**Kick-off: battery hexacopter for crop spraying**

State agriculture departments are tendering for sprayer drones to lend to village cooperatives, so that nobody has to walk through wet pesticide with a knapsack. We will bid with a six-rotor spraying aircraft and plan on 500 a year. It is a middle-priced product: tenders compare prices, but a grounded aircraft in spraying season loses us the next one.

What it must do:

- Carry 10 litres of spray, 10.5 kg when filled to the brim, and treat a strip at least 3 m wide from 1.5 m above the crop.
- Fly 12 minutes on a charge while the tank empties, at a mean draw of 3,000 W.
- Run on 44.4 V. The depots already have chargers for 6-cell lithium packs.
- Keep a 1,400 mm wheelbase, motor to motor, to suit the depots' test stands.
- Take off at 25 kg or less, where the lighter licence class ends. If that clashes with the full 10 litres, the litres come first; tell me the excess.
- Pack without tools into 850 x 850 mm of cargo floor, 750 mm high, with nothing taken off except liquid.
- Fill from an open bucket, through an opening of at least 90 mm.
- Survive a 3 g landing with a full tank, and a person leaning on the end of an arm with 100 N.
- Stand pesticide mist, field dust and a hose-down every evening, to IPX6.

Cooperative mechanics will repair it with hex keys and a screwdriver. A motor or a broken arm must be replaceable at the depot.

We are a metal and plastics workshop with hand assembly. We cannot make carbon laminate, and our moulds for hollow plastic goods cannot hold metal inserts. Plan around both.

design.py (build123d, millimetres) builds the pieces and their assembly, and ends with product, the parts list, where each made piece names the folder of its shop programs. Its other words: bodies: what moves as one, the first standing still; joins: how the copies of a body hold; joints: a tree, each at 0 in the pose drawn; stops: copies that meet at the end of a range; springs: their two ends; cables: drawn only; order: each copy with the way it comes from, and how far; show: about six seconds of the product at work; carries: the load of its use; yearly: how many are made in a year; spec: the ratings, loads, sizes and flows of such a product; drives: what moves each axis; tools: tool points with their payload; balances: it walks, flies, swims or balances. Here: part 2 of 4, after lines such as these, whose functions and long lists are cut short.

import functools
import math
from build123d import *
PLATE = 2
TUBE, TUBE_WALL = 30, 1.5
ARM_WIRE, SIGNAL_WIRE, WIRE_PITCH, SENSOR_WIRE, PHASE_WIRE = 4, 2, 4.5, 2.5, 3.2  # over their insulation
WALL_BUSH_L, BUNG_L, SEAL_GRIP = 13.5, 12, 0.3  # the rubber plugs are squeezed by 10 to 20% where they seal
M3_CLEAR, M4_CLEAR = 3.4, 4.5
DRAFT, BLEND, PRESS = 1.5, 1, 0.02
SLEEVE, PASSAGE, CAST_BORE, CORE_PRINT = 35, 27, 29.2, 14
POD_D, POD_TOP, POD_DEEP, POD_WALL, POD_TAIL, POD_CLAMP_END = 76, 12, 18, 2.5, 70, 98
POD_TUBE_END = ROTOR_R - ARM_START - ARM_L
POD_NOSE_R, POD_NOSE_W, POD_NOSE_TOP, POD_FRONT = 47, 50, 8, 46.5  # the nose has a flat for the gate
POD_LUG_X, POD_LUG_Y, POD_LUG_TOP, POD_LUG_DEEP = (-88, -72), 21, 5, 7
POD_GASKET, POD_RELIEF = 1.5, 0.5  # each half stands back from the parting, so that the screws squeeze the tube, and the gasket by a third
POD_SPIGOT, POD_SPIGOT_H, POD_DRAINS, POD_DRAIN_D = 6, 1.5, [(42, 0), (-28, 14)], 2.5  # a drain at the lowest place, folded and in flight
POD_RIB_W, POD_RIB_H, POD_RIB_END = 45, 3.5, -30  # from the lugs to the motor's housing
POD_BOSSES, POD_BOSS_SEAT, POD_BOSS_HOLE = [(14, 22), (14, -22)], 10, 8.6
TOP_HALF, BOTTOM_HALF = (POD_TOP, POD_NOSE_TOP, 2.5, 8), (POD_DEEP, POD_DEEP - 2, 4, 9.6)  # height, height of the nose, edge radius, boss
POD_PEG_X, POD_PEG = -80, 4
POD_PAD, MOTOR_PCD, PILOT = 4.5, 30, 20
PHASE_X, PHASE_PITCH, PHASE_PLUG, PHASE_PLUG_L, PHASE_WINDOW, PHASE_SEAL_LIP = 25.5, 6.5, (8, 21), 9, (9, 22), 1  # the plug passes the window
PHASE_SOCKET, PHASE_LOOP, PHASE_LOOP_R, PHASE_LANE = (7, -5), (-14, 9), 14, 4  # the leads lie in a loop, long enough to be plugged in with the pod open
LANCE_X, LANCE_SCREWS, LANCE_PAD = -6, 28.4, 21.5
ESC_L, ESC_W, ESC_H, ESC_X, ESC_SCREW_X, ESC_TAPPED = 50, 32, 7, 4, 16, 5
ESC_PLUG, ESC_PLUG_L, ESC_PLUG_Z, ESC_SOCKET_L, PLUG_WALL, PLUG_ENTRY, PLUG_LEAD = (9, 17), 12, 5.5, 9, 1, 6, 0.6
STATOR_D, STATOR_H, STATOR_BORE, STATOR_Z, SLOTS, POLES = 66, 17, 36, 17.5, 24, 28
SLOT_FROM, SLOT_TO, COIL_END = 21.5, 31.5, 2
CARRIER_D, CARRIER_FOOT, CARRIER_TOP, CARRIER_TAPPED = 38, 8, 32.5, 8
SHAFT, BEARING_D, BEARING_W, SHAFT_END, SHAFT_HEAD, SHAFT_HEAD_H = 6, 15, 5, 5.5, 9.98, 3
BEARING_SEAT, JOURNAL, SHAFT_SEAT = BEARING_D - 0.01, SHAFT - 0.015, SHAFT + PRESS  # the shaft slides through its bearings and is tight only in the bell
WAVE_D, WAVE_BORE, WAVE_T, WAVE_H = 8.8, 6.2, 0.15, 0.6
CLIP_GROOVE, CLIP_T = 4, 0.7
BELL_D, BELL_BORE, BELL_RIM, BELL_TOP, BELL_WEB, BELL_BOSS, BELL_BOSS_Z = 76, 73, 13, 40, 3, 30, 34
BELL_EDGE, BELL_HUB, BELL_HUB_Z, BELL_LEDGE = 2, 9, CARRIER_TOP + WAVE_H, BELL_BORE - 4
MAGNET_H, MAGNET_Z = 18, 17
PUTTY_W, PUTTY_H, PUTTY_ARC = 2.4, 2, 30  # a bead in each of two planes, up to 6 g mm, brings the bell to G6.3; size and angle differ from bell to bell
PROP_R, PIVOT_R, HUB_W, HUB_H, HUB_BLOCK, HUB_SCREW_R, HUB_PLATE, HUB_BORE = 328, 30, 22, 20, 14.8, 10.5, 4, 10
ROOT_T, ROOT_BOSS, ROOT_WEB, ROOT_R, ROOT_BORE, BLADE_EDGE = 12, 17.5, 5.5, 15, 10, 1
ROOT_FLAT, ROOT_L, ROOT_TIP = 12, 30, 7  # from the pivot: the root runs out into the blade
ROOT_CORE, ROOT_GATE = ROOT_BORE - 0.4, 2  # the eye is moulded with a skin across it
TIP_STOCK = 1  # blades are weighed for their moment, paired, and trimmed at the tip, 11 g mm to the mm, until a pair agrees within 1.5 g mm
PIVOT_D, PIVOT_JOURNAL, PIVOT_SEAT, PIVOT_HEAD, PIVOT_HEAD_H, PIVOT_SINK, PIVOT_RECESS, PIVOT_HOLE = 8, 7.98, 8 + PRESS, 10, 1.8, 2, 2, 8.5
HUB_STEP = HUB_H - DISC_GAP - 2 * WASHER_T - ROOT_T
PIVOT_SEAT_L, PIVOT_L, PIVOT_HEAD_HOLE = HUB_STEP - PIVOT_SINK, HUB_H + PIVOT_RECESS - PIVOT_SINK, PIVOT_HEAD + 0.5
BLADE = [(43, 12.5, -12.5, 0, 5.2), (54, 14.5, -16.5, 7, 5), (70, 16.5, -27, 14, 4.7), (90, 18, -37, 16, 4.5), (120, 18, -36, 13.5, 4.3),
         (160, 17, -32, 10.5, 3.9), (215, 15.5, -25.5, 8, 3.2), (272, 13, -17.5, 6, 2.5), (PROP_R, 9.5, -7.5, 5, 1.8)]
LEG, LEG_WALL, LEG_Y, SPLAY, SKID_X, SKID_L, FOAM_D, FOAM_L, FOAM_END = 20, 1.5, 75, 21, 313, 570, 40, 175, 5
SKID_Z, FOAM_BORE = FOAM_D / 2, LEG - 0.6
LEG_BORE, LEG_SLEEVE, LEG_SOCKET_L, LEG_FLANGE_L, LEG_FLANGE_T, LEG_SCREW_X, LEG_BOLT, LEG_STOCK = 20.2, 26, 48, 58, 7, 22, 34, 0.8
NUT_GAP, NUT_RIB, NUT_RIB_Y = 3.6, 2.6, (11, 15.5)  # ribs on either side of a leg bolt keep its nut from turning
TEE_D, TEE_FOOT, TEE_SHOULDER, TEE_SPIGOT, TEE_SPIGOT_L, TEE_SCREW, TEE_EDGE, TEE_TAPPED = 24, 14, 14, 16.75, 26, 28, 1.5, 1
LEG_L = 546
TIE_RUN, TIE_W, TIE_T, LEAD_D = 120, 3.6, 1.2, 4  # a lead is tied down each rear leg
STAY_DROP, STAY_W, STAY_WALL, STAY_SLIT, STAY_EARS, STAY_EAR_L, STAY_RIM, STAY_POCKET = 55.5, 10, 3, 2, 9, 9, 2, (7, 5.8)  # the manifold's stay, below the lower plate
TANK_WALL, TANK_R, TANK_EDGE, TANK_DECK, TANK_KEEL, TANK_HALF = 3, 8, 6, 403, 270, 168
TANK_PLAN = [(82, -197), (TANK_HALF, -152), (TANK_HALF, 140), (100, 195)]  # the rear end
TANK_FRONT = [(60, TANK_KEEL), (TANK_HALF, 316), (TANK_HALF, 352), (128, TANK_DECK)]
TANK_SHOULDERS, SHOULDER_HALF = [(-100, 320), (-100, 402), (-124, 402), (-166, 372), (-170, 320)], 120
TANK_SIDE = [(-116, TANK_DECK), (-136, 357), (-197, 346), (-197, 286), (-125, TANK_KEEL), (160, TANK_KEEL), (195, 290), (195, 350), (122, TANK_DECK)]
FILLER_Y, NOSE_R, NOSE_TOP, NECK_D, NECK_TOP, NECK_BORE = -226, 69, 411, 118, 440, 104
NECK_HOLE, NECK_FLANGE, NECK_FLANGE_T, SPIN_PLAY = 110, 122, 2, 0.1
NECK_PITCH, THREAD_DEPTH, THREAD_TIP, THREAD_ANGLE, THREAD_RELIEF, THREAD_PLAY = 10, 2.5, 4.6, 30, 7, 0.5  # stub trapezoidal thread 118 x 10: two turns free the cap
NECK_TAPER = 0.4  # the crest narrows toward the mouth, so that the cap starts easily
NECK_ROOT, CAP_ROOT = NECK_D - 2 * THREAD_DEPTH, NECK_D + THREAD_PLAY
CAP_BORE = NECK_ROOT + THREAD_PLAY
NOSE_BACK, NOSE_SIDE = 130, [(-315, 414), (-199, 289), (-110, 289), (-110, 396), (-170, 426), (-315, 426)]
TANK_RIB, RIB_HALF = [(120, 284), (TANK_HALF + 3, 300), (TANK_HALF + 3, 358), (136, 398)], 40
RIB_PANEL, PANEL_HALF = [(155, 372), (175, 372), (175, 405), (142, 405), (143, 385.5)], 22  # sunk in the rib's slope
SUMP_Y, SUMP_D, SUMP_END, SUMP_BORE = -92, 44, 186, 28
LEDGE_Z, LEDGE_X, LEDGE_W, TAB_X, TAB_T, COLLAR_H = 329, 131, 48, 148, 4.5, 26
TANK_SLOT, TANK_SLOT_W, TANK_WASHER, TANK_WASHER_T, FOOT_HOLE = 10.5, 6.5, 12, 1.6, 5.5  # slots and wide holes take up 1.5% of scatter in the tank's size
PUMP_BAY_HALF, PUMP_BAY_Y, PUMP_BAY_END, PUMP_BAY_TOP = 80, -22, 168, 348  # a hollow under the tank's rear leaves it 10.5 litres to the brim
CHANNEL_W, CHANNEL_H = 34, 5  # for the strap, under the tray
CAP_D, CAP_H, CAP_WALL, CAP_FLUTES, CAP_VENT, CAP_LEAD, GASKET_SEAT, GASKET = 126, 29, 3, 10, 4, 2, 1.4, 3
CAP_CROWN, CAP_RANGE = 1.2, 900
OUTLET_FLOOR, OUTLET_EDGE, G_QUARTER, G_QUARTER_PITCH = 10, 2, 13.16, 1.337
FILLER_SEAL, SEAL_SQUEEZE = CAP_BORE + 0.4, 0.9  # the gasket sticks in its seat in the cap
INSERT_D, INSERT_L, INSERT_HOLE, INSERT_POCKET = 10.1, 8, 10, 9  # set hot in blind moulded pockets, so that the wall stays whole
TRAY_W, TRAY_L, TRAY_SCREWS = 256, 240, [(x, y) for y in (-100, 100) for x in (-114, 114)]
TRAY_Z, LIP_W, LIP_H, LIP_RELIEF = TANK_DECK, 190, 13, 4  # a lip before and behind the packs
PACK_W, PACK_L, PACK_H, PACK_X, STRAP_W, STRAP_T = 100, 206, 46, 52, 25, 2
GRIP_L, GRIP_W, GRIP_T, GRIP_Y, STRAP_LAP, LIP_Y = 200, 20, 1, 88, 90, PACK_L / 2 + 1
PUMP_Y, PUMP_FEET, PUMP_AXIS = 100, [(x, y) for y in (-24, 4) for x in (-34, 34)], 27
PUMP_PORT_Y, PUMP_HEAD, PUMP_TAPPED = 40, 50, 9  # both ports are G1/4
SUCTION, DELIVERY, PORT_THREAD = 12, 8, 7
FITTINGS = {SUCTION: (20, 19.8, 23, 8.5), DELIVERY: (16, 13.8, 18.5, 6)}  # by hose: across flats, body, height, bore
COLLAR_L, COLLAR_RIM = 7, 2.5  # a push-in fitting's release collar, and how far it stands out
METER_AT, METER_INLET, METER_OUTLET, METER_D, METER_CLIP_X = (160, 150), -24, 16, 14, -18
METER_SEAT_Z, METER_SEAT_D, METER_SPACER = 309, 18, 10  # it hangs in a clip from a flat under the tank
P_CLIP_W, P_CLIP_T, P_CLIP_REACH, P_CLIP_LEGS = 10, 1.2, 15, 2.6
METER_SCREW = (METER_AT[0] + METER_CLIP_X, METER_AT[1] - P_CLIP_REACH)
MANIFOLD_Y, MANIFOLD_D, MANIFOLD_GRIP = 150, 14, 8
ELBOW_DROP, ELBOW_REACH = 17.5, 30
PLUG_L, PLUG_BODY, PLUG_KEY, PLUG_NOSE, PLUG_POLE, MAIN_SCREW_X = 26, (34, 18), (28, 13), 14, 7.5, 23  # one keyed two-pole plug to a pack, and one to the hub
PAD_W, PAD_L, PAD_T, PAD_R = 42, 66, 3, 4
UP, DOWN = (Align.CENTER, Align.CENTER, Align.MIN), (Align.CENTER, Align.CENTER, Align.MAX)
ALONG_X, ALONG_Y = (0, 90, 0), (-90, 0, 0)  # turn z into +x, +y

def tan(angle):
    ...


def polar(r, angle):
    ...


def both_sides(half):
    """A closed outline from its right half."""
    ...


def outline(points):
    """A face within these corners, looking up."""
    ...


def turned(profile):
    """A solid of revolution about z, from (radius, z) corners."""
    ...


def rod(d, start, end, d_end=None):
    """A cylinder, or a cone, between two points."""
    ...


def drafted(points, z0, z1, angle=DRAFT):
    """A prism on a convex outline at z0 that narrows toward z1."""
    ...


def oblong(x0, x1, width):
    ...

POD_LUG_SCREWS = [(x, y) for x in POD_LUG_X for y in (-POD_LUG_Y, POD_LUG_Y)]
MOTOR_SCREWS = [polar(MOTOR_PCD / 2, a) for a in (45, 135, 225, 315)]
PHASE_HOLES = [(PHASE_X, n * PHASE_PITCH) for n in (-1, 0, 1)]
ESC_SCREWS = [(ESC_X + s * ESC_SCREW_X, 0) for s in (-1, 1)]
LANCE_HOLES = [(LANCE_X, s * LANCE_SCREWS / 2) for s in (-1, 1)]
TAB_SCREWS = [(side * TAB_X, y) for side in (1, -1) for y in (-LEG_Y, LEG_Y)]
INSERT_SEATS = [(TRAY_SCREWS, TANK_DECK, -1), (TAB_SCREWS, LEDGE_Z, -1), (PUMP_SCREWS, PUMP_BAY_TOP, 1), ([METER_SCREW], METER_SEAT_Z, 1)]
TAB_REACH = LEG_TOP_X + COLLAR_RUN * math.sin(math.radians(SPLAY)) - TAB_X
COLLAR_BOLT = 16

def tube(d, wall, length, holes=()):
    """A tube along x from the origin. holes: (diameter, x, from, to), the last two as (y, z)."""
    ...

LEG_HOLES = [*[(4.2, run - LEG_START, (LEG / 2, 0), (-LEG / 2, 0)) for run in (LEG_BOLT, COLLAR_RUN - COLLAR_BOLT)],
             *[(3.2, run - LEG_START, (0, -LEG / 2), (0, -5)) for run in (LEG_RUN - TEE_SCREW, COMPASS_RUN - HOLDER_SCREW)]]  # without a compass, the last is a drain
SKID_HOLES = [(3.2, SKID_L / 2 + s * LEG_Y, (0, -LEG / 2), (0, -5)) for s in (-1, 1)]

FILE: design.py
# ---------------------------------------------------------------- motor pod

def pod_plan(inset):
    """A drop: round under the motor, running out toward the tube."""
    r, tail = POD_D / 2 - inset, (-POD_TAIL, 9 - inset * 1.1)
    angle = math.degrees(math.atan2(tail[1], tail[0]) - math.acos(r / math.hypot(*tail)))
    x, y = polar(r, angle)
    with BuildSketch() as plan:
        with BuildLine():
            Polyline((x, y), tail, (tail[0], -tail[1]), (x, -y))
            ThreePointArc((x, -y), (r, 0), (x, y))
        make_face()
    return plan.sketch


def pod_nose(inset):
    with BuildSketch() as plan:
        Circle(POD_NOSE_R - inset)
        with Locations((15, 0)):
            Rectangle(40, POD_NOSE_W - 2 * inset, align=(Align.MIN, Align.CENTER), mode=Mode.INTERSECT)
        fillet(plan.vertices().group_by(Axis.X)[-1], 5 - inset)
    return plan.sketch


def pod_form(height, nose, edge, inset):
    """Half a pod above z = 0: its outside, or with an inset the room within."""
    with BuildPart() as form:
        with BuildPart() as drop:
            extrude(pod_plan(inset), height - inset, dir=(0, 0, 1), taper=2)
            fillet([e for e in drop.edges().group_by(Axis.Z)[-1] if e.center().X > -POD_TAIL + 3], edge - inset * 0.6)
            if inset:
                split(bisect_by=Plane((-POD_TUBE_END + 1, 0, 0), z_dir=(1, 0, -tan(3))))
        with BuildPart() as front:
            extrude(pod_nose(inset), nose - inset, dir=(0, 0, 1), taper=2)
            fillet(front.edges().group_by(Axis.Z)[-1], 2.2 - inset * 0.5)
        r = SLEEVE / 2 - inset
        add(Rot(*ALONG_X) * turned([(0, -POD_CLAMP_END - inset), (r, -POD_CLAMP_END - inset), (r, -POD_TUBE_END + 0.5 - inset * 0.2), (r - 7.5, -37 - inset * 0.2), (0, -36)]))
        split(bisect_by=Plane.XY)
    return form.part


def pod_room(height, nose, edge, boss):
    """The room within half a pod, and its share of the gasket's gap. Only the bosses meet."""
    with BuildPart() as room:
        add(pod_form(height, nose, edge, POD_WALL))
        Box(300, 200, POD_RELIEF, align=UP)
        with Locations(*POD_BOSSES):
            Cone(boss / 2, boss / 2 + 0.9, height, align=UP, mode=Mode.SUBTRACT)
    return room.part


def pod_lug_plan():
    with BuildSketch() as plan:
        with Locations((sum(POD_LUG_X) / 2, 0)):
            RectangleRounded(POD_LUG_X[1] - POD_LUG_X[0] + 9, 2 * POD_LUG_Y + 9, 4)
    return plan.sketch


def phase_window(grow=0):
    with BuildSketch() as plan:
        RectangleRounded(PHASE_WINDOW[0] + 2 * grow, PHASE_WINDOW[1] + 2 * grow, 1.5 + grow)
    return plan.sketch


def pod_window_core():
    return extrude(Pos(PHASE_X, 0, POD_TOP) * phase_window(), -POD_WALL, taper=-DRAFT, mode=Mode.PRIVATE)


def pod_recess_cores():
    """In the lower half's bosses, for the upper half's spigots."""
    return [rod(POD_SPIGOT + 0.2, (x, y, 0), (x, y, POD_SPIGOT_H + 0.3), POD_SPIGOT) for x, y in POD_BOSSES]


def pod_pilot_core():
    return rod(PILOT - 0.4, (0, 0, POD_TOP - POD_PAD), (0, 0, POD_TOP), PILOT - 0.85)


def pod_half(height, nose, edge, boss, lug):
    """What both pod castings have: shell, tube seat, clamp lugs and two bosses, above z = 0."""
    with BuildPart() as half:
        add(pod_form(height, nose, edge, 0))
        extrude(pod_lug_plan(), lug, taper=2)
        fillet([e for e in half.edges(Select.NEW) if e.center().Z > lug - 0.1], BLEND)
        with BuildPart() as ribs:
            add(drafted(oblong(POD_LUG_X[1], POD_RIB_END, POD_RIB_W), 0, POD_RIB_H, 2))
            fillet(ribs.edges().group_by(Axis.Z)[-1].filter_by(Axis.X), BLEND)
        split(bisect_by=Plane((-POD_CLAMP_END, 0, 0), z_dir=(1, 0, -tan(2))))
        split(bisect_by=Plane((POD_FRONT, 0, 0), z_dir=(-1, 0, -tan(2))))
        add(pod_room(height, nose, edge, boss), mode=Mode.SUBTRACT)
    return half.part


@functools.cache
def pod_top_casting():
    with BuildPart() as top:
        add(pod_half(*TOP_HALF, POD_LUG_TOP))
        with Locations((0, 0, POD_TOP - POD_PAD)):
            Cone(CARRIER_D / 2, CARRIER_D / 2 + 1, POD_PAD - 1, align=UP)
        add([pod_pilot_core(), pod_window_core()], mode=Mode.SUBTRACT)
        add([rod(POD_SPIGOT, (x, y, 0), (x, y, -POD_SPIGOT_H), POD_SPIGOT - 0.3) for x, y in POD_BOSSES])
        with Locations((POD_PEG_X, 0, TUBE / 2 - 2.5)):
            Cone(POD_PEG / 2 - 0.2, POD_PEG / 2, 3, align=UP)
    return top.part


def make_pod_top():
    with BuildPart() as top:
        add(pod_top_casting())
        with Locations((0, 0, POD_TOP)):
            Cylinder(PILOT / 2 + 0.02, POD_PAD, align=DOWN, mode=Mode.SUBTRACT)
            with Locations(*MOTOR_SCREWS):
                Cylinder(M4_CLEAR / 2, POD_PAD, align=DOWN, mode=Mode.SUBTRACT)
        with Locations(*POD_LUG_SCREWS):
            Cylinder(M3_CLEAR / 2, POD_LUG_TOP, align=UP, mode=Mode.SUBTRACT)
        add([rod(3, (x, y, -POD_SPIGOT_H), (x, y, POD_BOSS_HOLE)) for x, y in POD_BOSSES], mode=Mode.SUBTRACT)  # M3
    return top.part


@functools.cache
def pod_bottom_casting():
    """Built open side down, like the top."""
    with BuildPart() as bottom:
        add(pod_half(*BOTTOM_HALF, POD_LUG_DEEP))
        with Locations(*[(x, y, POD_DEEP - 1) for x, y in LANCE_HOLES]):
            Cone(4.4, 4, LANCE_PAD - POD_DEEP + 1, align=UP)
        with Locations(*[(x, y, POD_BOSS_SEAT) for x, y in POD_BOSSES]):
            Cone(3.1, 3.4, POD_DEEP - POD_BOSS_SEAT + 1, align=UP, mode=Mode.SUBTRACT)
        add(pod_recess_cores(), mode=Mode.SUBTRACT)
    return bottom.part


def make_pod_bottom():
    with BuildPart() as bottom:
        add(pod_bottom_casting())
        with Locations(*POD_BOSSES):
            Cylinder(M3_CLEAR / 2, POD_BOSS_SEAT, align=UP, mode=Mode.SUBTRACT)
        with Locations(*LANCE_HOLES, *POD_LUG_SCREWS):  # M3
            Cylinder(1.5, LANCE_PAD, align=UP, mode=Mode.SUBTRACT)
        for places, d in ((ESC_SCREWS, M3_CLEAR), (POD_DRAINS, POD_DRAIN_D)):
            with Locations(*[(x, y, POD_DEEP) for x, y in places]):
                Cylinder(d / 2, 2 * POD_WALL, align=DOWN, mode=Mode.SUBTRACT)
    return bottom.part


def pod_gasket_plan():
    """The rim of a pod half; its two legs lie against the tube."""
    with BuildSketch() as plan:
        add([pod_plan(0), pod_nose(0), pod_lug_plan(), outline(oblong(POD_LUG_X[1], POD_RIB_END, POD_RIB_W))])
        add([pod_plan(POD_WALL), pod_nose(POD_WALL), outline(oblong(-POD_CLAMP_END, -POD_TUBE_END + 5, TUBE))], mode=Mode.SUBTRACT)
        split(bisect_by=Plane.YZ.offset(POD_FRONT), keep=Keep.BOTTOM)
        with Locations(*POD_LUG_SCREWS):
            Circle(M3_CLEAR / 2, mode=Mode.SUBTRACT)
    return plan.sketch


def make_pod_gasket():  # self-adhesive closed-cell EPDM
    with BuildPart() as gasket:
        extrude(pod_gasket_plan(), POD_GASKET, dir=(0, 0, 1))
    return gasket.part


def phase_bores():
    return [rod(PHASE_WIRE, (0, y, -PHASE_SEAL_LIP), (0, y, POD_WALL + PHASE_SEAL_LIP)) for _, y in PHASE_HOLES]


def make_phase_seal():  # slit like the bushes; its lip lies under the pod's roof at z = 0, and its bead snaps over the top
    with BuildPart() as seal:
        extrude(phase_window(PHASE_SEAL_LIP), -PHASE_SEAL_LIP)
        extrude(phase_window(2 * SEAL_GRIP), POD_WALL)
        extrude(Pos(0, 0, POD_WALL) * phase_window(3 * SEAL_GRIP), PHASE_SEAL_LIP, taper=40)
        add(phase_bores(), mode=Mode.SUBTRACT)
    return seal.part


def keyed_outline(size, grow=0):
    """A plug's outline; the two bevelled corners at -y let it in one way only."""
    with BuildSketch() as plan:
        Rectangle(size[0] + grow, size[1] + grow)
        chamfer(plan.vertices().group_by(Axis.Y)[0], min(size) * 0.3 + grow * 0.3)
    return plan.sketch


def keyed_plug(size, length):
    """Its body stands on z = 0, and its nose reaches down into the socket."""
    with BuildPart() as plug:
        extrude(keyed_outline(size), length)
        extrude(keyed_outline(size, 2 * PRESS - 2 * PLUG_WALL), -PLUG_ENTRY)
        chamfer(plug.edges().group_by(Axis.Z)[0], PLUG_LEAD)
    return plug.part


ESC_INLET = Pos(-ESC_L / 2, 0, ESC_PLUG_Z) * Rot(0, -90, 0)
ESC_OUTLET = Pos(PHASE_SOCKET[0] - ESC_X, PHASE_SOCKET[1], ESC_H + PHASE_PLUG[0] / 2) * Rot(0, -90, 0)


def make_speed_controller():  # a potted board on its tapped heat plate, with two capacitors, a socket for supply and throttle and one for the phases
    with BuildPart() as esc:
        with BuildSketch():
            RectangleRounded(ESC_L, ESC_W, 3)
        extrude(amount=ESC_H)
        for side in (-1, 1):
            add(rod(8, (ESC_L / 2 - 6, side, ESC_H + 3), (ESC_L / 2 - 6, side * (ESC_W / 2 - 1), ESC_H + 3)))
        for place, size in ((ESC_INLET, ESC_PLUG), (ESC_OUTLET, PHASE_PLUG)):
            extrude(place * keyed_outline(size), -ESC_SOCKET_L)
            extrude(place * keyed_outline(size, -2 * PLUG_WALL), -PLUG_ENTRY, mode=Mode.SUBTRACT)
        with GridLocations(2 * ESC_SCREW_X, 0, 2, 1):  # M3
            Cylinder(1.5, ESC_TAPPED, align=UP, mode=Mode.SUBTRACT)
    return esc.part


def make_controller_plug():  # small enough to pass through the arm's tube
    return keyed_plug(ESC_PLUG, ESC_PLUG_L)


def make_phase_plug():  # on the motor's leads
    return keyed_plug(PHASE_PLUG, PHASE_PLUG_L)


# ---------------------------------------------------------------- motor and propeller

def make_stator_carrier():  # seats for two 696 bearings
    seat, pilot, flange, hub = BEARING_SEAT / 2, PILOT / 2, CARRIER_D / 2, STATOR_BORE / 2
    with BuildPart() as carrier:
        add(turned([(seat + 0.3, CARRIER_FOOT), (pilot - 0.4, CARRIER_FOOT), (pilot, CARRIER_FOOT + 0.4), (pilot, POD_TOP), (flange, POD_TOP), (flange, STATOR_Z),
                    (hub, STATOR_Z), (hub, CARRIER_TOP - 0.4), (hub - 0.4, CARRIER_TOP), (seat + 0.3, CARRIER_TOP), (seat, CARRIER_TOP - 0.3),
                    (seat, CARRIER_TOP - BEARING_W), (seat - 1, CARRIER_TOP - BEARING_W), (seat - 1, CARRIER_FOOT + BEARING_W), (seat, CARRIER_FOOT + BEARING_W), (seat, CARRIER_FOOT + 0.3)]))
        with Locations(*[(x, y, POD_TOP) for x, y in MOTOR_SCREWS]):  # M4
            Cylinder(2, CARRIER_TAPPED, align=UP, mode=Mode.SUBTRACT)
    return carrier.part


def make_stator_core():
    with BuildPart() as core:
        with BuildSketch():
            Circle(STATOR_D / 2)
            Circle(STATOR_BORE / 2 + 0.02, mode=Mode.SUBTRACT)
            with PolarLocations(0, SLOTS, 180 / SLOTS):
                Polygon((SLOT_FROM, -1.2), (SLOT_TO, -2.5), (SLOT_TO, -0.8), (STATOR_D, -0.8), (STATOR_D, 0.8), (SLOT_TO, 0.8), (SLOT_TO, 2.5), (SLOT_FROM, 1.2), align=None, mode=Mode.SUBTRACT)
        extrude(amount=STATOR_H)
    return core.part


def make_stator_winding():  # the coils' ends above and below the core, and their sides in the slots
    with BuildPart() as winding:
        for z, way in ((0, -1), (STATOR_H, 1)):
            add(turned([(SLOT_FROM + 0.2, z), (SLOT_TO - 0.2, z), (SLOT_TO - 1, z + way * COIL_END), (SLOT_FROM + 1, z + way * COIL_END)]))
        with BuildSketch():
            with PolarLocations(0, SLOTS, 180 / SLOTS):
                Polygon((SLOT_FROM + 0.5, -1.1), (SLOT_TO - 0.5, -2.3), (SLOT_TO - 0.5, 2.3), (SLOT_FROM + 0.5, 1.1), align=None)
        extrude(amount=STATOR_H)
    return winding.part


def make_magnet_ring():
    with BuildPart() as ring:
        with BuildSketch():
            Circle(BELL_BORE / 2 - 0.02)
            Circle(STATOR_D / 2 + 0.5, mode=Mode.SUBTRACT)
            with PolarLocations(STATOR_D / 2 + 1, POLES):
                Rectangle(2, 1.4, mode=Mode.SUBTRACT)
        extrude(amount=MAGNET_H)
    return ring.part


def make_bell():
    web, shoulder = BELL_TOP - BELL_WEB, MAGNET_Z + MAGNET_H
    with BuildPart() as bell:
        add(turned([(SHAFT / 2, BELL_HUB_Z), (BELL_HUB / 2, BELL_HUB_Z), (BELL_HUB / 2, BELL_BOSS_Z), (BELL_BOSS / 2, BELL_BOSS_Z), (BELL_BOSS / 2, web), (BELL_LEDGE / 2, web),
                    (BELL_LEDGE / 2, shoulder), (BELL_BORE / 2, shoulder), (BELL_BORE / 2, BELL_RIM + 0.4), (BELL_BORE / 2 + 0.4, BELL_RIM), (BELL_D / 2, BELL_RIM), (BELL_D / 2, BELL_TOP), (SHAFT / 2, BELL_TOP)]))
        fillet(bell.edges().group_by(Axis.Z)[-1].sort_by(SortBy.LENGTH)[-1], BELL_EDGE)
        with Locations((-HUB_SCREW_R, 0, BELL_TOP), (HUB_SCREW_R, 0, BELL_TOP)):  # M4
            Cylinder(2, BELL_TOP - BELL_BOSS_Z, align=DOWN, mode=Mode.SUBTRACT)
    return bell.part


def make_balance_putty():  # hangs from z = 0, about the motor's axis
    with BuildPart() as bead:
        with BuildSketch(Plane.XZ.rotated((0, 0, -PUTTY_ARC / 2))):
            with Locations((BELL_BORE / 2 - 0.02, 0)):
                Rectangle(PUTTY_W, PUTTY_H, align=Align.MAX)
        revolve(axis=Axis.Z, revolution_arc=PUTTY_ARC)
    return bead.part


def make_motor_shaft():  # its ground head centres the propeller; the groove takes a DIN 6799 clip
    r, head, groove = JOURNAL / 2, SHAFT_HEAD / 2, CARRIER_FOOT - CLIP_T - 0.1
    with BuildPart() as shaft:
        add(turned([(0, SHAFT_END), (r - 0.4, SHAFT_END), (r, SHAFT_END + 0.4), (r, groove), (CLIP_GROOVE / 2, groove), (CLIP_GROOVE / 2, CARRIER_FOOT), (r, CARRIER_FOOT),
                    (r, BELL_HUB_Z), (SHAFT_SEAT / 2, BELL_HUB_Z), (SHAFT_SEAT / 2, BELL_TOP), (head, BELL_TOP), (head, BELL_TOP + SHAFT_HEAD_H - 0.4), (head - 0.4, BELL_TOP + SHAFT_HEAD_H), (0, BELL_TOP + SHAFT_HEAD_H)]))
    return shaft.part


def make_bearing_inner():
    return turned([(SHAFT / 2, 0), (4.45, 0), (4.45, BEARING_W), (SHAFT / 2, BEARING_W)])


def make_bearing_outer():
    r = BEARING_D / 2
    return turned([(4.6, 0), (r - 0.3, 0), (r, 0.3), (r, BEARING_W - 0.3), (r - 0.3, BEARING_W), (4.6, BEARING_W)])


def make_wave_washer():  # at its working height; it preloads both bearings
    wave, turns = (WAVE_H - WAVE_T) / 2, range(0, 360, 10)
    rims = [Edge.make_spline([(*polar(d / 2, a), wave + polar(wave, 3 * a)[0]) for a in turns], periodic=True) for d in (WAVE_BORE, WAVE_D)]
    with BuildPart() as washer:
        extrude(Face.make_surface_from_curves(*rims), WAVE_T, dir=(0, 0, 1))
    return washer.part


def make_e_clip():
    with BuildPart() as clip:
        with BuildSketch():
            Circle(4.5)
            Circle(CLIP_GROOVE / 2, mode=Mode.SUBTRACT)
            Polygon((0, -1.7), (5, -2.2), (5, 2.2), (0, 1.7), align=None, mode=Mode.SUBTRACT)
        extrude(amount=CLIP_T)
    return clip.part


def hub_outline():
    with BuildSketch() as plan:
        SlotCenterToCenter(2 * PIVOT_R, HUB_W)
    return plan.sketch


def make_propeller_hub():
    with BuildPart() as hub:
        extrude(hub_outline(), HUB_STEP)
        Box(2 * HUB_BLOCK, HUB_W, HUB_H, align=UP)  # its ends stop the folded blades
        Cylinder(HUB_BORE / 2, HUB_H, align=UP, mode=Mode.SUBTRACT)
        with GridLocations(2 * HUB_SCREW_R, 0, 2, 1):
            Cylinder(M4_CLEAR / 2, HUB_H, align=UP, mode=Mode.SUBTRACT)
        with GridLocations(2 * PIVOT_R, 0, 2, 1):  # for the blades' pins, whose heads are sunk from below
            Cylinder(PIVOT_D / 2, HUB_STEP, align=UP, mode=Mode.SUBTRACT)
            Cylinder(PIVOT_HEAD_HOLE / 2, PIVOT_SINK, align=UP, mode=Mode.SUBTRACT)
    return hub.part


def make_blade_pin():  # tight in the hub, sunk in the plate, and tapped M4; its head bears on z = 0
    r, seat, head, step, top = PIVOT_JOURNAL / 2, PIVOT_SEAT / 2, PIVOT_HEAD / 2, PIVOT_SEAT_L, PIVOT_L
    return turned([(0, -PIVOT_HEAD_H), (head - 0.3, -PIVOT_HEAD_H), (head, 0.3 - PIVOT_HEAD_H), (head, 0), (seat, 0), (seat, step), (r, step), (r, top - 0.4), (r - 0.4, top),
                   (2, top), (2, top - PIVOT_HOLE), (0, top - PIVOT_HOLE)])


def propeller_plate_blank():
    with BuildPart() as plate:
        with BuildSketch():
            add(hub_outline())
            Circle(4, mode=Mode.SUBTRACT)
            with Locations(*[(side * r, 0) for r in (HUB_SCREW_R, PIVOT_R) for side in (-1, 1)]):
                Circle(M4_CLEAR / 2, mode=Mode.SUBTRACT)
        extrude(amount=HUB_PLATE)
    return plate.part


def make_propeller_plate():
    with BuildPart() as plate:
        add(propeller_plate_blank())
        with GridLocations(2 * PIVOT_R, 0, 2, 1):  # seats for the blades' pins
            Cylinder(PIVOT_D / 2, PIVOT_RECESS, align=UP, mode=Mode.SUBTRACT)
    return plate.part


def aerofoil(radius, lead, trail, pitch, thick):
    """One section of the blade, with a narrow land on each edge, where the mould parts."""
    def face(share, way):
        spots = []
        for u, full in ((0, 0), (0.04, 0.42), (0.13, 0.78), (0.32, 1), (0.55, 0.84), (0.8, 0.43), (1, 0)):
            y = lead + (trail - lead) * u
            spots.append(Vector(radius - PIVOT_R, y, y * tan(pitch) + way * (BLADE_EDGE / 2 + share * full * (thick - BLADE_EDGE))))
        return spots, Edge.make_spline(spots, parameters=[0, 0.08, 0.18, 0.36, 0.57, 0.8, 1])
    back = min(0.85, 0.5 + (radius - BLADE[0][0]) / 100)
    (over, top), (under, bottom) = face(back, 1), face(1 - back, -1)
    return Wire([top, Edge.make_line(over[-1], under[-1]), bottom, Edge.make_line(under[0], over[0])])


def blade_rows():
    """Sections at even steps along the blade, on smooth curves through the rows of BLADE."""
    rates = [[(v - u) / (b[0] - a[0]) for u, v in zip(a, b)] for a, b in zip(BLADE, BLADE[1:])]
    slopes = [rates[0], *([2 * p * q / (p + q) if p * q > 0 else 0 for p, q in zip(a, b)] for a, b in zip(rates, rates[1:])), rates[-1]]
    rows = []
    for i in range(21):
        r = BLADE[0][0] + (PROP_R - BLADE[0][0]) * i / 20
        k = max(j for j in range(len(BLADE) - 1) if BLADE[j][0] <= r)
        h = BLADE[k + 1][0] - BLADE[k][0]
        t = (r - BLADE[k][0]) / h
        rows.append([(1 + 2 * t) * (1 - t) ** 2 * a + t * (1 - t) ** 2 * h * p + t * t * (3 - 2 * t) * b + t * t * (t - 1) * h * q for a, b, p, q in zip(BLADE[k], BLADE[k + 1], slopes[k], slopes[k + 1])])
    return rows


@functools.cache
def blade_moulding():
    """The melt enters through the skin in the eye, so that no weld line crosses the root."""
    half = PIVOT_R - HUB_BLOCK
    with BuildPart() as blade:
        with BuildSketch():
            Circle(ROOT_R)
            Polygon((0, -ROOT_R), (HUB_W / 2, -half), (ROOT_FLAT + 4, -half), (ROOT_L, -ROOT_TIP), (ROOT_L, ROOT_TIP), (ROOT_FLAT + 4, half), (HUB_W / 2, half), (0, ROOT_R), align=None)
        extrude(amount=ROOT_WEB / 2, both=True, taper=1)
        for up in (1, -1):
            split(bisect_by=Plane((ROOT_FLAT, 0, up * ROOT_WEB / 2), z_dir=(-tan(6), 0, -up)))
        for up in (1, -1):
            add(rod(ROOT_BOSS, (0, 0, 0), (0, 0, up * ROOT_T / 2), ROOT_BOSS - 0.3))
        fillet(blade.edges().filter_by(GeomType.CIRCLE).filter_by(lambda e: abs(abs(e.center().Z) - ROOT_WEB / 2) < 0.01 and e.radius < ROOT_BOSS / 2), BLEND / 2)
        add([rod(ROOT_CORE, (0, 0, up * ROOT_T / 2), (0, 0, up * ROOT_GATE / 2), ROOT_CORE - 0.2) for up in (1, -1)], mode=Mode.SUBTRACT)
        add(Solid.make_loft([aerofoil(*row) for row in blade_rows()]))
        extrude(blade.faces().sort_by(Axis.X)[-1], TIP_STOCK)
    return blade.part


def make_blade_anticlockwise():
    with BuildPart() as blade:
        add(blade_moulding())
        split(bisect_by=Plane.YZ.offset(PROP_R - PIVOT_R), keep=Keep.BOTTOM)
        Cylinder(ROOT_BORE / 2, ROOT_T, mode=Mode.SUBTRACT)
    return blade.part


def make_blade_clockwise():  # every second rotor has the other hand, so that the torques cancel
    with BuildPart() as blade:
        add(mirror(make_blade_anticlockwise(), Plane.XZ, mode=Mode.PRIVATE))
    return blade.part


# ---------------------------------------------------------------- landing gear

def down_leg(run):
    """A point on a leg's axis, from its top."""
    return run * math.sin(math.radians(SPLAY)), 0, -run * math.cos(math.radians(SPLAY))


@functools.cache
def leg_socket_casting():
    half = LEG_FLANGE_L / 2
    with BuildPart() as socket:
        for side in (-1, 1):
            add(Rot(90, 0, 0) * drafted([(-half, -LEG_FLANGE_T), (half, -LEG_FLANGE_T), (half, LEG_STOCK), (-half, LEG_STOCK)], 0, side * (LEG_SLEEVE / 2 + 0.5)))
            add(Rot(90, 0, 0) * drafted([(-17, -2), (-17, -LEG_FLANGE_T - 1), (4, -38), (17, -2)], 0, side * 2))
        with BuildPart():
            add(rod(LEG_SLEEVE, down_leg(-6), down_leg(LEG_SOCKET_L)))
            split(bisect_by=Plane.XY.offset(-1), keep=Keep.BOTTOM)
        for side in (-1, 1):
            for x in (NUT_GAP, -NUT_GAP - NUT_RIB):
                add(Rot(0, -SPLAY, 0) * Pos(0, 0, -LEG_BOLT) * Rot(90, 0, 0) * drafted([(x, -4), (x + NUT_RIB, -4), (x + NUT_RIB, 4), (x, 4)], side * NUT_RIB_Y[0], side * NUT_RIB_Y[1]))
        add(leg_socket_core(), mode=Mode.SUBTRACT)
    return socket.part


def leg_socket_core():
    return rod(LEG_BORE - 1.9, down_leg(-6), down_leg(LEG_SOCKET_L), LEG_BORE - 0.6)


def make_leg_socket():
    x, _, z = down_leg(LEG_BOLT)
    with BuildPart() as socket:
        add(leg_socket_casting())
        split(bisect_by=Plane.XY, keep=Keep.BOTTOM)
        add(rod(LEG_BORE, down_leg(-6), down_leg(LEG_SOCKET_L)), mode=Mode.SUBTRACT)
        add(rod(4.2, (x, -15, z), (x, 15, z)), mode=Mode.SUBTRACT)
        with GridLocations(2 * LEG_SCREW_X, 0, 2, 1):  # M4
            Cylinder(2, LEG_FLANGE_T + 0.1, align=DOWN, mode=Mode.SUBTRACT)
    return socket.part


def make_leg():
    return tube(LEG, LEG_WALL, LEG_L, LEG_HOLES)


def make_skid():
    return tube(LEG, LEG_WALL, SKID_L, SKID_HOLES)

def make_skid_tee():
    r, spigot, top = TEE_D / 2, TEE_SPIGOT / 2, TEE_SHOULDER + TEE_SPIGOT_L
    with BuildPart() as tee:
        add(turned([(0, -TEE_FOOT), (r - TEE_EDGE, -TEE_FOOT), (r, TEE_EDGE - TEE_FOOT), (r, TEE_SHOULDER - TEE_EDGE), (r - TEE_EDGE, TEE_SHOULDER), (spigot, TEE_SHOULDER), (spigot, top - 1), (spigot - 1, top), (0, top)]))
        Cylinder(LEG_BORE / 2, TEE_D + 2, rotation=ALONG_Y, mode=Mode.SUBTRACT)
        Cylinder(1.5, TEE_FOOT, align=DOWN, mode=Mode.SUBTRACT)  # M3
        add(rod(3, (-spigot, 0, TEE_SCREW), (TEE_TAPPED, 0, TEE_SCREW)), mode=Mode.SUBTRACT)  # M3
    return tee.part


def make_skid_sleeve():
    with BuildPart() as sleeve:
        Cylinder(FOAM_D / 2, FOAM_L, align=UP)
        fillet(sleeve.edges().filter_by(GeomType.CIRCLE), 9)
        Cylinder(FOAM_BORE / 2, FOAM_L - FOAM_END, align=UP, mode=Mode.SUBTRACT)
    return sleeve.part


def make_cable_tie():  # round a leg and the lead behind it
    r, lead = LEG / 2, LEAD_D / 2
    with BuildPart() as tie:
        with BuildSketch() as loop:
            Circle(r)
            with Locations((0, r + lead)):
                Circle(lead)
            lean = math.degrees(math.asin((r - lead) / (r + lead)))
            (x0, y0), (x1, y1) = polar(r, lean), polar(lead, lean)
            add(outline(both_sides([(x0, y0), (x1, r + lead + y1)])))
            inside = loop.sketch
            offset(amount=TIE_T)
            add(inside, mode=Mode.SUBTRACT)
        extrude(amount=TIE_W / 2, both=True)
        with Locations((-r, 0, 0)):
            Box(4.6, 6.4, 6.2, align=(Align.MAX, Align.CENTER, Align.CENTER))
    return tie.part


COLLAR_FLOOR = Plane(origin=(0, 0, 0), z_dir=(tan(SPLAY), 0, 1))  # level, once the clamp sits on the splayed leg
TAB_HOLE = Vector(-TAB_REACH, 0, 0).rotate(Axis.Y, SPLAY)


def tank_clamp_cores():
    """The leg's bore, and the slot for the tank's screw."""
    middle = TAB_HOLE + COLLAR_FLOOR.z_dir * TAB_T / 2
    with BuildPart() as slot:
        with BuildSketch(Plane(middle - Vector(0, 0, 6))):
            SlotOverall(TANK_SLOT + 0.2, TANK_SLOT_W + 0.2)
        extrude(amount=12, taper=1)
    return [rod(LEG_BORE + 0.7, (0, 0, -6), (0, 0, COLLAR_H), LEG_BORE), slot.part]


def tank_clamp_moulding():
    """z runs up the leg; the tab reaches in toward -x."""
    floor, screw = COLLAR_FLOOR, TAB_HOLE
    with BuildPart() as clamp:
        with Locations((0, 0, -6)):
            Cone(LEG_SLEEVE / 2 + 1, LEG_SLEEVE / 2 + 0.4, COLLAR_H + 6, align=UP)
        with BuildPart() as tab:
            with BuildSketch(Plane.XY.offset(-6)):
                with Locations((screw.X / 2 - 2, 0)):
                    SlotCenterToCenter(-screw.X - 4, 21)
            extrude(amount=40, taper=1)
            split(bisect_by=floor.offset(TAB_T), keep=Keep.BOTTOM)
        for side in (-1, 1):
            add(drafted([(-24, side * 5.5), (-8, side * 5.5), (-8, side * 8.5), (-24, side * 8.5)], 2, 19, 1))
            near, far = [side * y for y in NUT_RIB_Y]
            for x in (NUT_GAP - 0.3, 0.3 - NUT_GAP - NUT_RIB):  # their draft opens the gap again at the nut
                add(drafted([(x, near), (x + NUT_RIB, near), (x + NUT_RIB, far), (x, far)], -6, COLLAR_BOLT + 4, 1))
        split(bisect_by=floor)
        add(tank_clamp_cores(), mode=Mode.SUBTRACT)
    return clamp.part


def make_tank_clamp():
    with BuildPart() as clamp:
        add(tank_clamp_moulding())
        add(rod(4.2, (0, -15, COLLAR_BOLT), (0, 15, COLLAR_BOLT)), mode=Mode.SUBTRACT)
    return clamp.part


def stay_screw(d):
    """From the axis of one of the stay's collars to its screw."""
    return -d / 2 - STAY_WALL - STAY_EAR_L / 2 + 0.5


def stay_collar(d):
    """A slit collar about z, with its ears toward -x."""
    with BuildPart() as collar:
        with BuildSketch():
            Circle(d / 2 + STAY_WALL)
            with Locations((stay_screw(d) - STAY_EAR_L / 2, 0)):
                Rectangle(STAY_EAR_L + STAY_WALL, STAY_EARS + 2 * STAY_RIM, align=(Align.MIN, Align.CENTER))
            Circle(d / 2 + 0.1, mode=Mode.SUBTRACT)
            Rectangle(2 * d, STAY_SLIT, align=(Align.MAX, Align.CENTER), mode=Mode.SUBTRACT)
        extrude(amount=STAY_W / 2, both=True)
        add(rod(M3_CLEAR, (stay_screw(d), -STAY_EARS, 0), (stay_screw(d), STAY_EARS, 0)), mode=Mode.SUBTRACT)
        with Locations(*[(stay_screw(d), s * STAY_EARS, 0) for s in (-1, 1)]):  # pockets, which keep the nut from turning
            Box(STAY_POCKET[0], STAY_EARS, STAY_POCKET[1], mode=Mode.SUBTRACT)
    return collar.part


STAY_COLLARS = [(Rot(0, -SPLAY, 0), LEG), (Pos(0, MANIFOLD_Y - LEG_Y, 0), MANIFOLD_D)]


def make_manifold_stay():  # from a rear leg to the manifold's stem
    with BuildPart() as stay:
        add([place * stay_collar(d) for place, d in STAY_COLLARS])
        with BuildPart() as bar:
            with Locations((0, LEG / 2 + 1, 0)):
                Box(STAY_W - 2, MANIFOLD_Y - LEG_Y - (LEG + MANIFOLD_D) / 2 - 2, STAY_W - 4, align=(Align.CENTER, Align.MIN, Align.CENTER))
            fillet(bar.edges().filter_by(Axis.Y), BLEND)
    return stay.part


# ---------------------------------------------------------------- tank

def shrunk(points, by):
    return Face(outline(points).outer_wire().offset_2d(-by, kind=Kind.INTERSECTION))


@functools.cache
def tank_body():
    with BuildPart() as belly:
        extrude(shrunk(both_sides(TANK_PLAN), TANK_R), 500, dir=(0, 0, 1))
        extrude(Plane.XZ * shrunk(both_sides(TANK_FRONT), TANK_R), 300, both=True, mode=Mode.INTERSECT)
        extrude(Plane.YZ * shrunk(TANK_SIDE, TANK_R), 300, both=True, mode=Mode.INTERSECT)
        offset(amount=TANK_R, kind=Kind.ARC)
    with BuildPart() as nose:
        with BuildSketch():
            with Locations((0, FILLER_Y)):
                Circle(NOSE_R)
                Rectangle(2 * NOSE_R, NOSE_BACK, align=(Align.CENTER, Align.MIN))
        extrude(amount=NOSE_TOP)
        extrude(Plane.YZ * outline(NOSE_SIDE), 100, both=True, mode=Mode.INTERSECT)
        fillet([e for e in nose.edges() if e.center().Y < -190 or e.center().Z > NOSE_TOP - 0.1 and e.center().Y < -150 if abs(e.tangent_at(0.5).Z) < 0.99 and e.center().Z > 290], 6)
    with BuildPart() as rib:  # between the legs, on both sides
        extrude(Plane.XZ * outline(both_sides(TANK_RIB)), RIB_HALF, both=True)
        fillet(rib.edges(), TANK_R)
    with BuildPart() as shoulders:  # on either side of the filler
        extrude(Plane.YZ * outline(TANK_SHOULDERS), SHOULDER_HALF, both=True)
        fillet(shoulders.edges(), TANK_R)
    with BuildPart() as form:
        add([belly.part, nose.part, rib.part, shoulders.part])
        add(Pos(0, SUMP_Y, 0) * turned([(0, SUMP_END), (SUMP_D / 2, SUMP_END), (SUMP_D / 2, SUMP_END + 22), (SUMP_D / 2 + 45, 292), (0, 292)]))
        with BuildPart(mode=Mode.SUBTRACT) as ledges:  # for the leg clamps
            with Locations(*[(math.copysign(LEDGE_X + 30, x), y, LEDGE_Z) for x, y in TAB_SCREWS]):
                Box(60, LEDGE_W, 100, align=UP)
            fillet(ledges.edges(), 4)
    return form.part


def hollowed(body, grow):
    """Takes the pump's bay, the strap's channel, the ribs' panels and the meter's seat out of the tank's outside, or, grown by the wall, out of its room."""
    front, end, roof = PUMP_BAY_Y - grow, PUMP_BAY_END - grow, PUMP_BAY_TOP + grow
    with BuildPart() as bay:
        with BuildSketch(Plane.YZ) as side:
            add(outline([(front, 230), (230, 230), (230, 420), (end, 420), (end, roof), (front, roof)]))
            fillet(side.vertices().sort_by_distance((front, roof, 0))[0], TANK_R + 1 + grow)
            fillet(side.vertices().sort_by_distance((end, roof, 0))[0], TANK_EDGE - grow)
        extrude(amount=PUMP_BAY_HALF + grow, both=True)
        fillet([e for e in bay.edges() if abs(e.center().X) > 1 and e.center().Y < 229 and 231 < e.center().Z < 419], TANK_R + grow)
    with BuildPart() as channel:
        with Locations((0, 0, TANK_DECK - CHANNEL_H - grow)):
            Box(2 * TANK_HALF, CHANNEL_W + 2 * grow, 30, align=UP)
        fillet(channel.edges().filter_by(Axis.X), 3 + grow)
    with BuildPart() as panels:
        with BuildSketch(Plane.XZ):
            add(outline(RIB_PANEL))
            offset(amount=grow, kind=Kind.INTERSECTION)
            mirror(about=Plane.YZ)
        extrude(amount=PANEL_HALF + grow, both=True)
        fillet(panels.edges(), 2 + grow)
    with BuildPart() as seat:
        with Locations((*METER_SCREW, METER_SEAT_Z + grow)):
            Cone(METER_SEAT_D / 2 + grow + 1, METER_SEAT_D / 2 + grow, 15 + grow, align=DOWN)
        fillet(seat.edges().group_by(Axis.Z)[-1], 1 + grow)
    with BuildPart() as form:
        add(body)
        add(bay.part, mode=Mode.SUBTRACT)
        fillet(form.edges(Select.NEW), TANK_EDGE - grow)
        add([channel.part, panels.part, seat.part], mode=Mode.SUBTRACT)
        add(insert_bosses(grow), mode=Mode.SUBTRACT)
    return form.part


def insert_bosses(grow):
    """The inserts' pockets, or with the wall's thickness the blind bosses that the powder forms over them."""
    r, end = INSERT_HOLE / 2 + grow, INSERT_POCKET + grow
    with BuildPart() as boss:
        Cylinder(r, end, align=UP)
        if grow:
            fillet(boss.edges().group_by(Axis.Z)[-1], grow)
    return [Plane((x, y, z), z_dir=(0, 0, way)) * boss.part for places, z, way in INSERT_SEATS for x, y in places]


@functools.cache
def tank_form():
    """The tank's outside."""
    return hollowed(tank_body(), 0)


@functools.cache
def tank_room():
    return hollowed(tank_body().solid().offset_3d([], -TANK_WALL, kind=Kind.ARC), TANK_WALL)


def make_tank():
    with BuildPart() as tank:
        add(tank_form())
        add(tank_room(), mode=Mode.SUBTRACT)
        with Locations((0, FILLER_Y, NOSE_TOP)):
            Cylinder(NECK_HOLE / 2, 10, mode=Mode.SUBTRACT)
        with Locations((0, SUMP_Y, SUMP_END)):
            Cylinder(SUMP_BORE / 2, 10, mode=Mode.SUBTRACT)
    return tank.part


def filler_cap_core():
    """The bore for the thread, and the hole for the vent valve."""
    return rod(CAP_BORE + 0.5, (0, 0, CAP_WALL - CAP_H), (0, 0, 0), CAP_BORE) + rod(CAP_VENT + 0.2, (0, 0, 0), (0, 0, CAP_WALL + CAP_CROWN), CAP_VENT)


def filler_cap_moulding():
    """The underside of its roof lies on z = 0."""
    r, rim = CAP_D / 2, CAP_WALL - CAP_H
    with BuildPart() as cap:
        with BuildSketch(Plane.XY.offset(rim)):
            Circle(r)
            with PolarLocations(r + 11, CAP_FLUTES):
                Circle(13, mode=Mode.SUBTRACT)
        extrude(amount=CAP_H + 2, taper=0.6)
        add(turned([(0, rim), (r + 1, rim), (r + 1, -0.5), (r - 2.5, CAP_WALL), (18, CAP_WALL), (16.5, CAP_WALL + CAP_CROWN), (0, CAP_WALL + CAP_CROWN)]), mode=Mode.INTERSECT)
        with BuildSketch(Plane.XY.offset(CAP_WALL)):
            with PolarLocations(0, 5):
                with Locations(Location((29, 12), 48)):
                    SlotOverall(38, 2.4)
        extrude(amount=CAP_CROWN)
        add(filler_cap_core(), mode=Mode.SUBTRACT)
    return cap.part


def thread_groove(root, crest, z, turns):
    """Turns of a right-hand groove that runs from its root's diameter out past the crest's. It begins on +x, with its middle at z."""
    flank = THREAD_TIP / 2 + (THREAD_DEPTH + 0.5) * tan(THREAD_ANGLE / 2)
    mouth = crest / 2 + math.copysign(0.5, crest - root)
    section = Plane.XZ * outline([(root / 2, -THREAD_TIP / 2), (mouth, -flank), (mouth, flank), (root / 2, THREAD_TIP / 2)])
    turn = Solid.sweep(section, Wire([Edge.make_helix(NECK_PITCH, NECK_PITCH, root / 2)]), is_frenet=True)
    return [Pos(0, 0, z + n * NECK_PITCH) * turn for n in range(turns)]


def make_filler_cap():  # the gasket lifts it against the thread's lower flanks
    rim, ridge = CAP_WALL - CAP_H, SEAL_SQUEEZE - GASKET - 2.5 * NECK_PITCH
    root, ramp, start, end = CAP_ROOT / 2 + 0.05, THREAD_DEPTH + 0.5, rim + CAP_LEAD, -GASKET_SEAT - THREAD_RELIEF
    lift = THREAD_TIP - NECK_PITCH / 2 + (THREAD_DEPTH + THREAD_PLAY / 2) * tan(THREAD_ANGLE / 2) - 0.1
    with BuildPart() as cap:
        add(filler_cap_moulding())
        add(turned([(0, rim), (root, rim), (root, start), (root - ramp, start + ramp), (root - ramp, end - ramp), (root, end), (root, -GASKET_SEAT), (0, -GASKET_SEAT)]),
            mode=Mode.SUBTRACT)  # mouth and relief, with a chamfer at each end of the thread
        for groove in thread_groove(CAP_ROOT, CAP_BORE, ridge + lift, 3):
            add(groove.split(Plane.XY.offset(-GASKET_SEAT - 1), Keep.BOTTOM), mode=Mode.SUBTRACT)
    return cap.part


def make_vent_valve():  # a duckbill that lets air in and no liquid out; its bead snaps under the cap's roof, at z = 0
    r, top = CAP_VENT / 2 + 0.25, CAP_WALL + CAP_CROWN
    return turned([(1.1, top + 1), (3.2, top + 1), (3.6, top), (r, top), (r, 0), (r + 0.6, 0), (r + 0.6, -1), (r - 0.3, -3), (1.1, -8), (0.6, -8), (1.1, -3)])


def make_filler_neck():  # spin-welded into the tank, whose top is z = 0; it carries the cap's thread
    bore, spigot, r, root, top = NECK_BORE / 2, (NECK_HOLE - SPIN_PLAY) / 2, NECK_D / 2, NECK_ROOT / 2 - 0.05, NECK_TOP - NOSE_TOP
    with BuildPart() as neck:
        add(turned([(bore, -TANK_WALL), (spigot, -TANK_WALL), (spigot, 0), (NECK_FLANGE / 2, 0), (NECK_FLANGE / 2, NECK_FLANGE_T), (root, NECK_FLANGE_T),
                    (root, NECK_FLANGE_T + THREAD_RELIEF), (r, NECK_FLANGE_T + THREAD_RELIEF + THREAD_DEPTH), (r - NECK_TAPER / 2, top - THREAD_DEPTH), (root, top), (bore, top)]))
        for groove in thread_groove(NECK_ROOT, NECK_D, top - 3 * NECK_PITCH, 4):
            add(groove.split(Plane.XY.offset(NECK_FLANGE_T + 1)), mode=Mode.SUBTRACT)
    return neck.part


def make_outlet_boss():  # spin-welded into the sump, whose end is z = 0; its G1/4 port takes the elbow
    r, spigot = SUMP_D / 2, (SUMP_BORE - SPIN_PLAY) / 2
    with BuildPart() as boss:
        add(turned([(G_QUARTER / 2, -OUTLET_FLOOR), (r - OUTLET_EDGE, -OUTLET_FLOOR), (r, OUTLET_EDGE - OUTLET_FLOOR), (r, 0), (spigot, 0), (spigot, TANK_WALL), (G_QUARTER / 2, TANK_WALL)]))
    return boss.part


def ring(outside, bore, thick):
    with BuildPart() as piece:
        Cylinder(outside / 2, thick, align=UP)
        Cylinder(bore / 2, thick, align=UP, mode=Mode.SUBTRACT)
    return piece.part


def make_filler_gasket():  # closed-cell EPDM, which a hand on the cap squeezes by 30%
    return ring(FILLER_SEAL, NECK_BORE, GASKET)


def tray_floor():
    """The flat part of the tray, with a notch at each end for its lip."""
    with BuildSketch() as floor:
        RectangleRounded(TRAY_W, TRAY_L, 10)
        for side in (-1, 1):
            with Locations(*[Location((side * PACK_X, y), side * 20) for y in range(-75, 76, 25)]):
                SlotOverall(84, 15, mode=Mode.SUBTRACT)
            with Locations((0, side * (LIP_Y - PLATE + 15))):
                Rectangle(LIP_W + 2 * LIP_RELIEF, 30, mode=Mode.SUBTRACT)
        with Locations(*[Location((x, y), math.degrees(math.atan2(y, x))) for x, y in TRAY_SCREWS]):  # they point the way the tank shrinks
            SlotOverall(TANK_SLOT, TANK_SLOT_W, mode=Mode.SUBTRACT)
    return floor.sketch


def make_battery_tray():
    with BuildPart() as tray:
        extrude(tray_floor(), PLATE)
        with BuildSketch(Plane.YZ) as lip:
            with Locations((LIP_Y - PLATE, 2 * PLATE)):
                Circle(2 * PLATE)
                Circle(PLATE, mode=Mode.SUBTRACT)
                Rectangle(2 * PLATE, 2 * PLATE, align=(Align.MIN, Align.MAX), mode=Mode.INTERSECT)
            with Locations((LIP_Y, 2 * PLATE)):
                Rectangle(PLATE, LIP_H - PLATE, align=Align.MIN)
            mirror(about=Plane.YZ)
        extrude(lip.sketch, LIP_W / 2, both=True)
    return tray.part


def battery_key(grow):
    """The nose of a battery plug, with its two poles along x."""
    return Rot(0, 0, 90) * keyed_outline(PLUG_KEY[::-1], grow)


PACK_SOCKET = Pos(0, PACK_L / 2, PACK_H / 2 + 2) * Rot(90, 0, 0)


def make_battery():
    with BuildPart() as pack:
        Box(PACK_W, PACK_L, PACK_H, align=UP)
        chamfer(pack.edges().filter_by(Axis.Z), 5)
        fillet(pack.edges().group_by(Axis.Z)[-1], 2)
        extrude(PACK_SOCKET * battery_key(0), PLUG_NOSE, mode=Mode.SUBTRACT)
    return pack.part


def make_battery_grip():  # rubber strip that keeps the packs from sliding
    with BuildPart() as grip:
        with BuildSketch():
            RectangleRounded(GRIP_W, GRIP_L, PAD_R)
        extrude(amount=GRIP_T)
    return grip.part


def make_strap():
    """One loop over both packs and under the tray, whose top is z = 0."""
    path = outline(both_sides([(TRAY_W / 2, -PLATE), (TRAY_W / 2, 0), (PACK_X + PACK_W / 2 - 0.6, GRIP_T + PACK_H)]))
    with BuildPart() as strap:
        with BuildSketch(Plane.XZ):
            add(Face(path.outer_wire().offset_2d(STRAP_T)))
            add(path, mode=Mode.SUBTRACT)
            with Locations((0, GRIP_T + PACK_H + STRAP_T)):  # its ends lap here
                Rectangle(STRAP_LAP, STRAP_T, align=(Align.CENTER, Align.MIN))
        extrude(amount=STRAP_W / 2, both=True)
    return strap.part


def make_tank_insert():  # at its knurl's mean diameter; flush with the tank at z = 0
    r = INSERT_D / 2
    return turned([(2, 0), (r, 0), (r, 0.8 - INSERT_L), (r - 0.3, -INSERT_L), (2, -INSERT_L)])


PUMP_PORTS = [Pos(side * PUMP_HEAD / 2, PUMP_PORT_Y, -PUMP_AXIS) * Rot(0, side * 90, 0) for side in (-1, 1)]  # suction, delivery


def make_pump_body():  # 123 x 80 x 52 with its motor; it hangs from its foot plate at z = 0
    with BuildPart() as pump:
        with BuildSketch():
            with Locations((0, -10)):
                RectangleRounded(80, 42, 6)
            with Locations(*PUMP_FEET):
                Circle(FOOT_HOLE / 2, mode=Mode.SUBTRACT)
        extrude(amount=-PLATE)
        with Locations((0, -4, -1)):
            Box(30, 26, 8, align=DOWN)
        add(rod(48, (0, -22, -PUMP_AXIS), (0, 20, -PUMP_AXIS)))
        with BuildSketch(Plane.XZ.offset(-18)):
            with Locations((0, -PUMP_AXIS)):
                RectangleRounded(PUMP_HEAD, PUMP_HEAD, 8)
        extrude(amount=-43)
        for port in PUMP_PORTS:
            add([port * rod(G_QUARTER, (0, 0, 0), (0, 0, -PUMP_TAPPED)), port * rod(8.5, (0, 0, 0), (0, 0, 5 - PUMP_HEAD / 2))], mode=Mode.SUBTRACT)
        add(rod(6.1, (0, -22, -PUMP_AXIS), (0, 0, -PUMP_AXIS)), mode=Mode.SUBTRACT)
    return pump.part


def make_pump_rotor():
    with BuildPart() as rotor:
        add(rod(46, (0, -62, -PUMP_AXIS), (0, -22.5, -PUMP_AXIS)))
        fillet(rotor.edges().group_by(Axis.Y)[0], 4)
        add(rod(6, (0, -23, -PUMP_AXIS), (0, 0, -PUMP_AXIS)))
    return rotor.part


def collar_seat(hose):
    """The room for a release collar in a push-in fitting, whose mouth is z = 0."""
    return rod(hose + 2, (0, 0, 0), (0, 0, COLLAR_RIM - COLLAR_L))


def release_collar(hose):
    r = hose / 2
    return turned([(r + 0.1, COLLAR_RIM), (r + 2.5, COLLAR_RIM), (r + 2.5, 0), (r + 1 + PRESS, 0), (r + 1 + PRESS, COLLAR_RIM - COLLAR_L), (r + 0.1, COLLAR_RIM - COLLAR_L)])


def pump_fitting(hose):  # push-in, G1/4, with its collar and a sealing ring under the hexagon; its seat is z = 0
    flats, body, height, bore = FITTINGS[hose]
    with BuildPart() as fitting:
        add(turned([(0, -PORT_THREAD), (G_QUARTER / 2 - 0.8, -PORT_THREAD), (G_QUARTER / 2, 0.8 - PORT_THREAD), (G_QUARTER / 2, 0), (body / 2, 0), (body / 2, height - 0.6), (body / 2 - 0.6, height),
                    (hose / 2 + 1, height), (hose / 2 + 1, height + 1), (hose / 2 + 2, height + 1), (hose / 2 + 2, height + COLLAR_RIM), (0, height + COLLAR_RIM)]))
        with BuildSketch():
            RegularPolygon(flats / 2, 6, major_radius=False)
        extrude(amount=5.5)
        add([rod(bore, (0, 0, -PORT_THREAD), (0, 0, height)), rod(hose + 0.2, (0, 0, COLLAR_RIM), (0, 0, height + COLLAR_RIM))], mode=Mode.SUBTRACT)
    return fitting.part


def make_outlet_elbow():  # G1/4 to 12 mm hose; its seat is z = 0, the hose leaves toward +y
    with BuildPart() as elbow_:
        Cylinder(G_QUARTER / 2, PORT_THREAD, align=UP)
        with BuildSketch():
            RegularPolygon(8, 6, major_radius=False)
        extrude(amount=-5.5)
        add(rod(20, (0, 0, -5.5), (0, 0, -ELBOW_DROP)))
        add(rod(20.4, (0, 0, -ELBOW_DROP), (0, ELBOW_REACH, -ELBOW_DROP)))
        with Locations((0, 0, -ELBOW_DROP)):
            Sphere(10.6)
        add([rod(8.4, (0, 0, 7), (0, 0, -ELBOW_DROP - 4.5)), rod(8, (0, 0, -ELBOW_DROP), (0, 8, -ELBOW_DROP)), rod(12.2, (0, 7, -ELBOW_DROP), (0, ELBOW_REACH, -ELBOW_DROP))], mode=Mode.SUBTRACT)
    return elbow_.part


METER_PORTS = [Pos(METER_INLET, 0, 0) * Rot(0, -90, 0), Pos(METER_OUTLET, 0, 0) * Rot(*ALONG_X)]


def make_flow_meter():  # along x, for 8 mm hose
    with BuildPart() as meter:
        add(rod(METER_D, (METER_INLET, 0, 0), (METER_OUTLET, 0, 0)))
        Cylinder(11, 20)
        add(rod(DELIVERY + 0.2, (METER_INLET, 0, 0), (METER_OUTLET, 0, 0)), mode=Mode.SUBTRACT)
        add([port * collar_seat(DELIVERY) for port in METER_PORTS], mode=Mode.SUBTRACT)
    return meter.part


def make_meter_clip():  # a P-clip, drawn closed: its flat leg lies on z = 0, the barrel runs along y and the screw is at +x
    r, bend = (METER_D + P_CLIP_T) / 2 - 0.1, 1 + P_CLIP_T / 2
    middle, upper, end = r + P_CLIP_T / 2, P_CLIP_LEGS - P_CLIP_T / 2, P_CLIP_REACH + P_CLIP_W / 2
    fall = math.degrees(math.asin((middle - upper - bend) / (r + bend)))
    x = polar(r + bend, fall)[0]
    with BuildPart() as clip:
        with BuildLine(Plane.XZ) as path:
            Line((end, P_CLIP_T / 2), (0, P_CLIP_T / 2))
            CenterArc((0, middle), r, -90, -270 - fall)
            CenterArc((x, upper + bend), bend, 180 - fall, 90 + fall)
            Line((x, upper), (end, upper))
        with BuildSketch(Plane((end, 0, P_CLIP_T / 2), x_dir=(0, 1, 0), z_dir=(-1, 0, 0))):
            Rectangle(P_CLIP_W, P_CLIP_T)
        sweep(path=path.line)
        with Locations((P_CLIP_REACH, 0)):
            Cylinder(M4_CLEAR / 2, P_CLIP_LEGS, align=UP, mode=Mode.SUBTRACT)
        fillet(clip.edges().filter_by(Axis.Z).group_by(Axis.X)[-1], 0.4 * P_CLIP_W)
    return clip.part
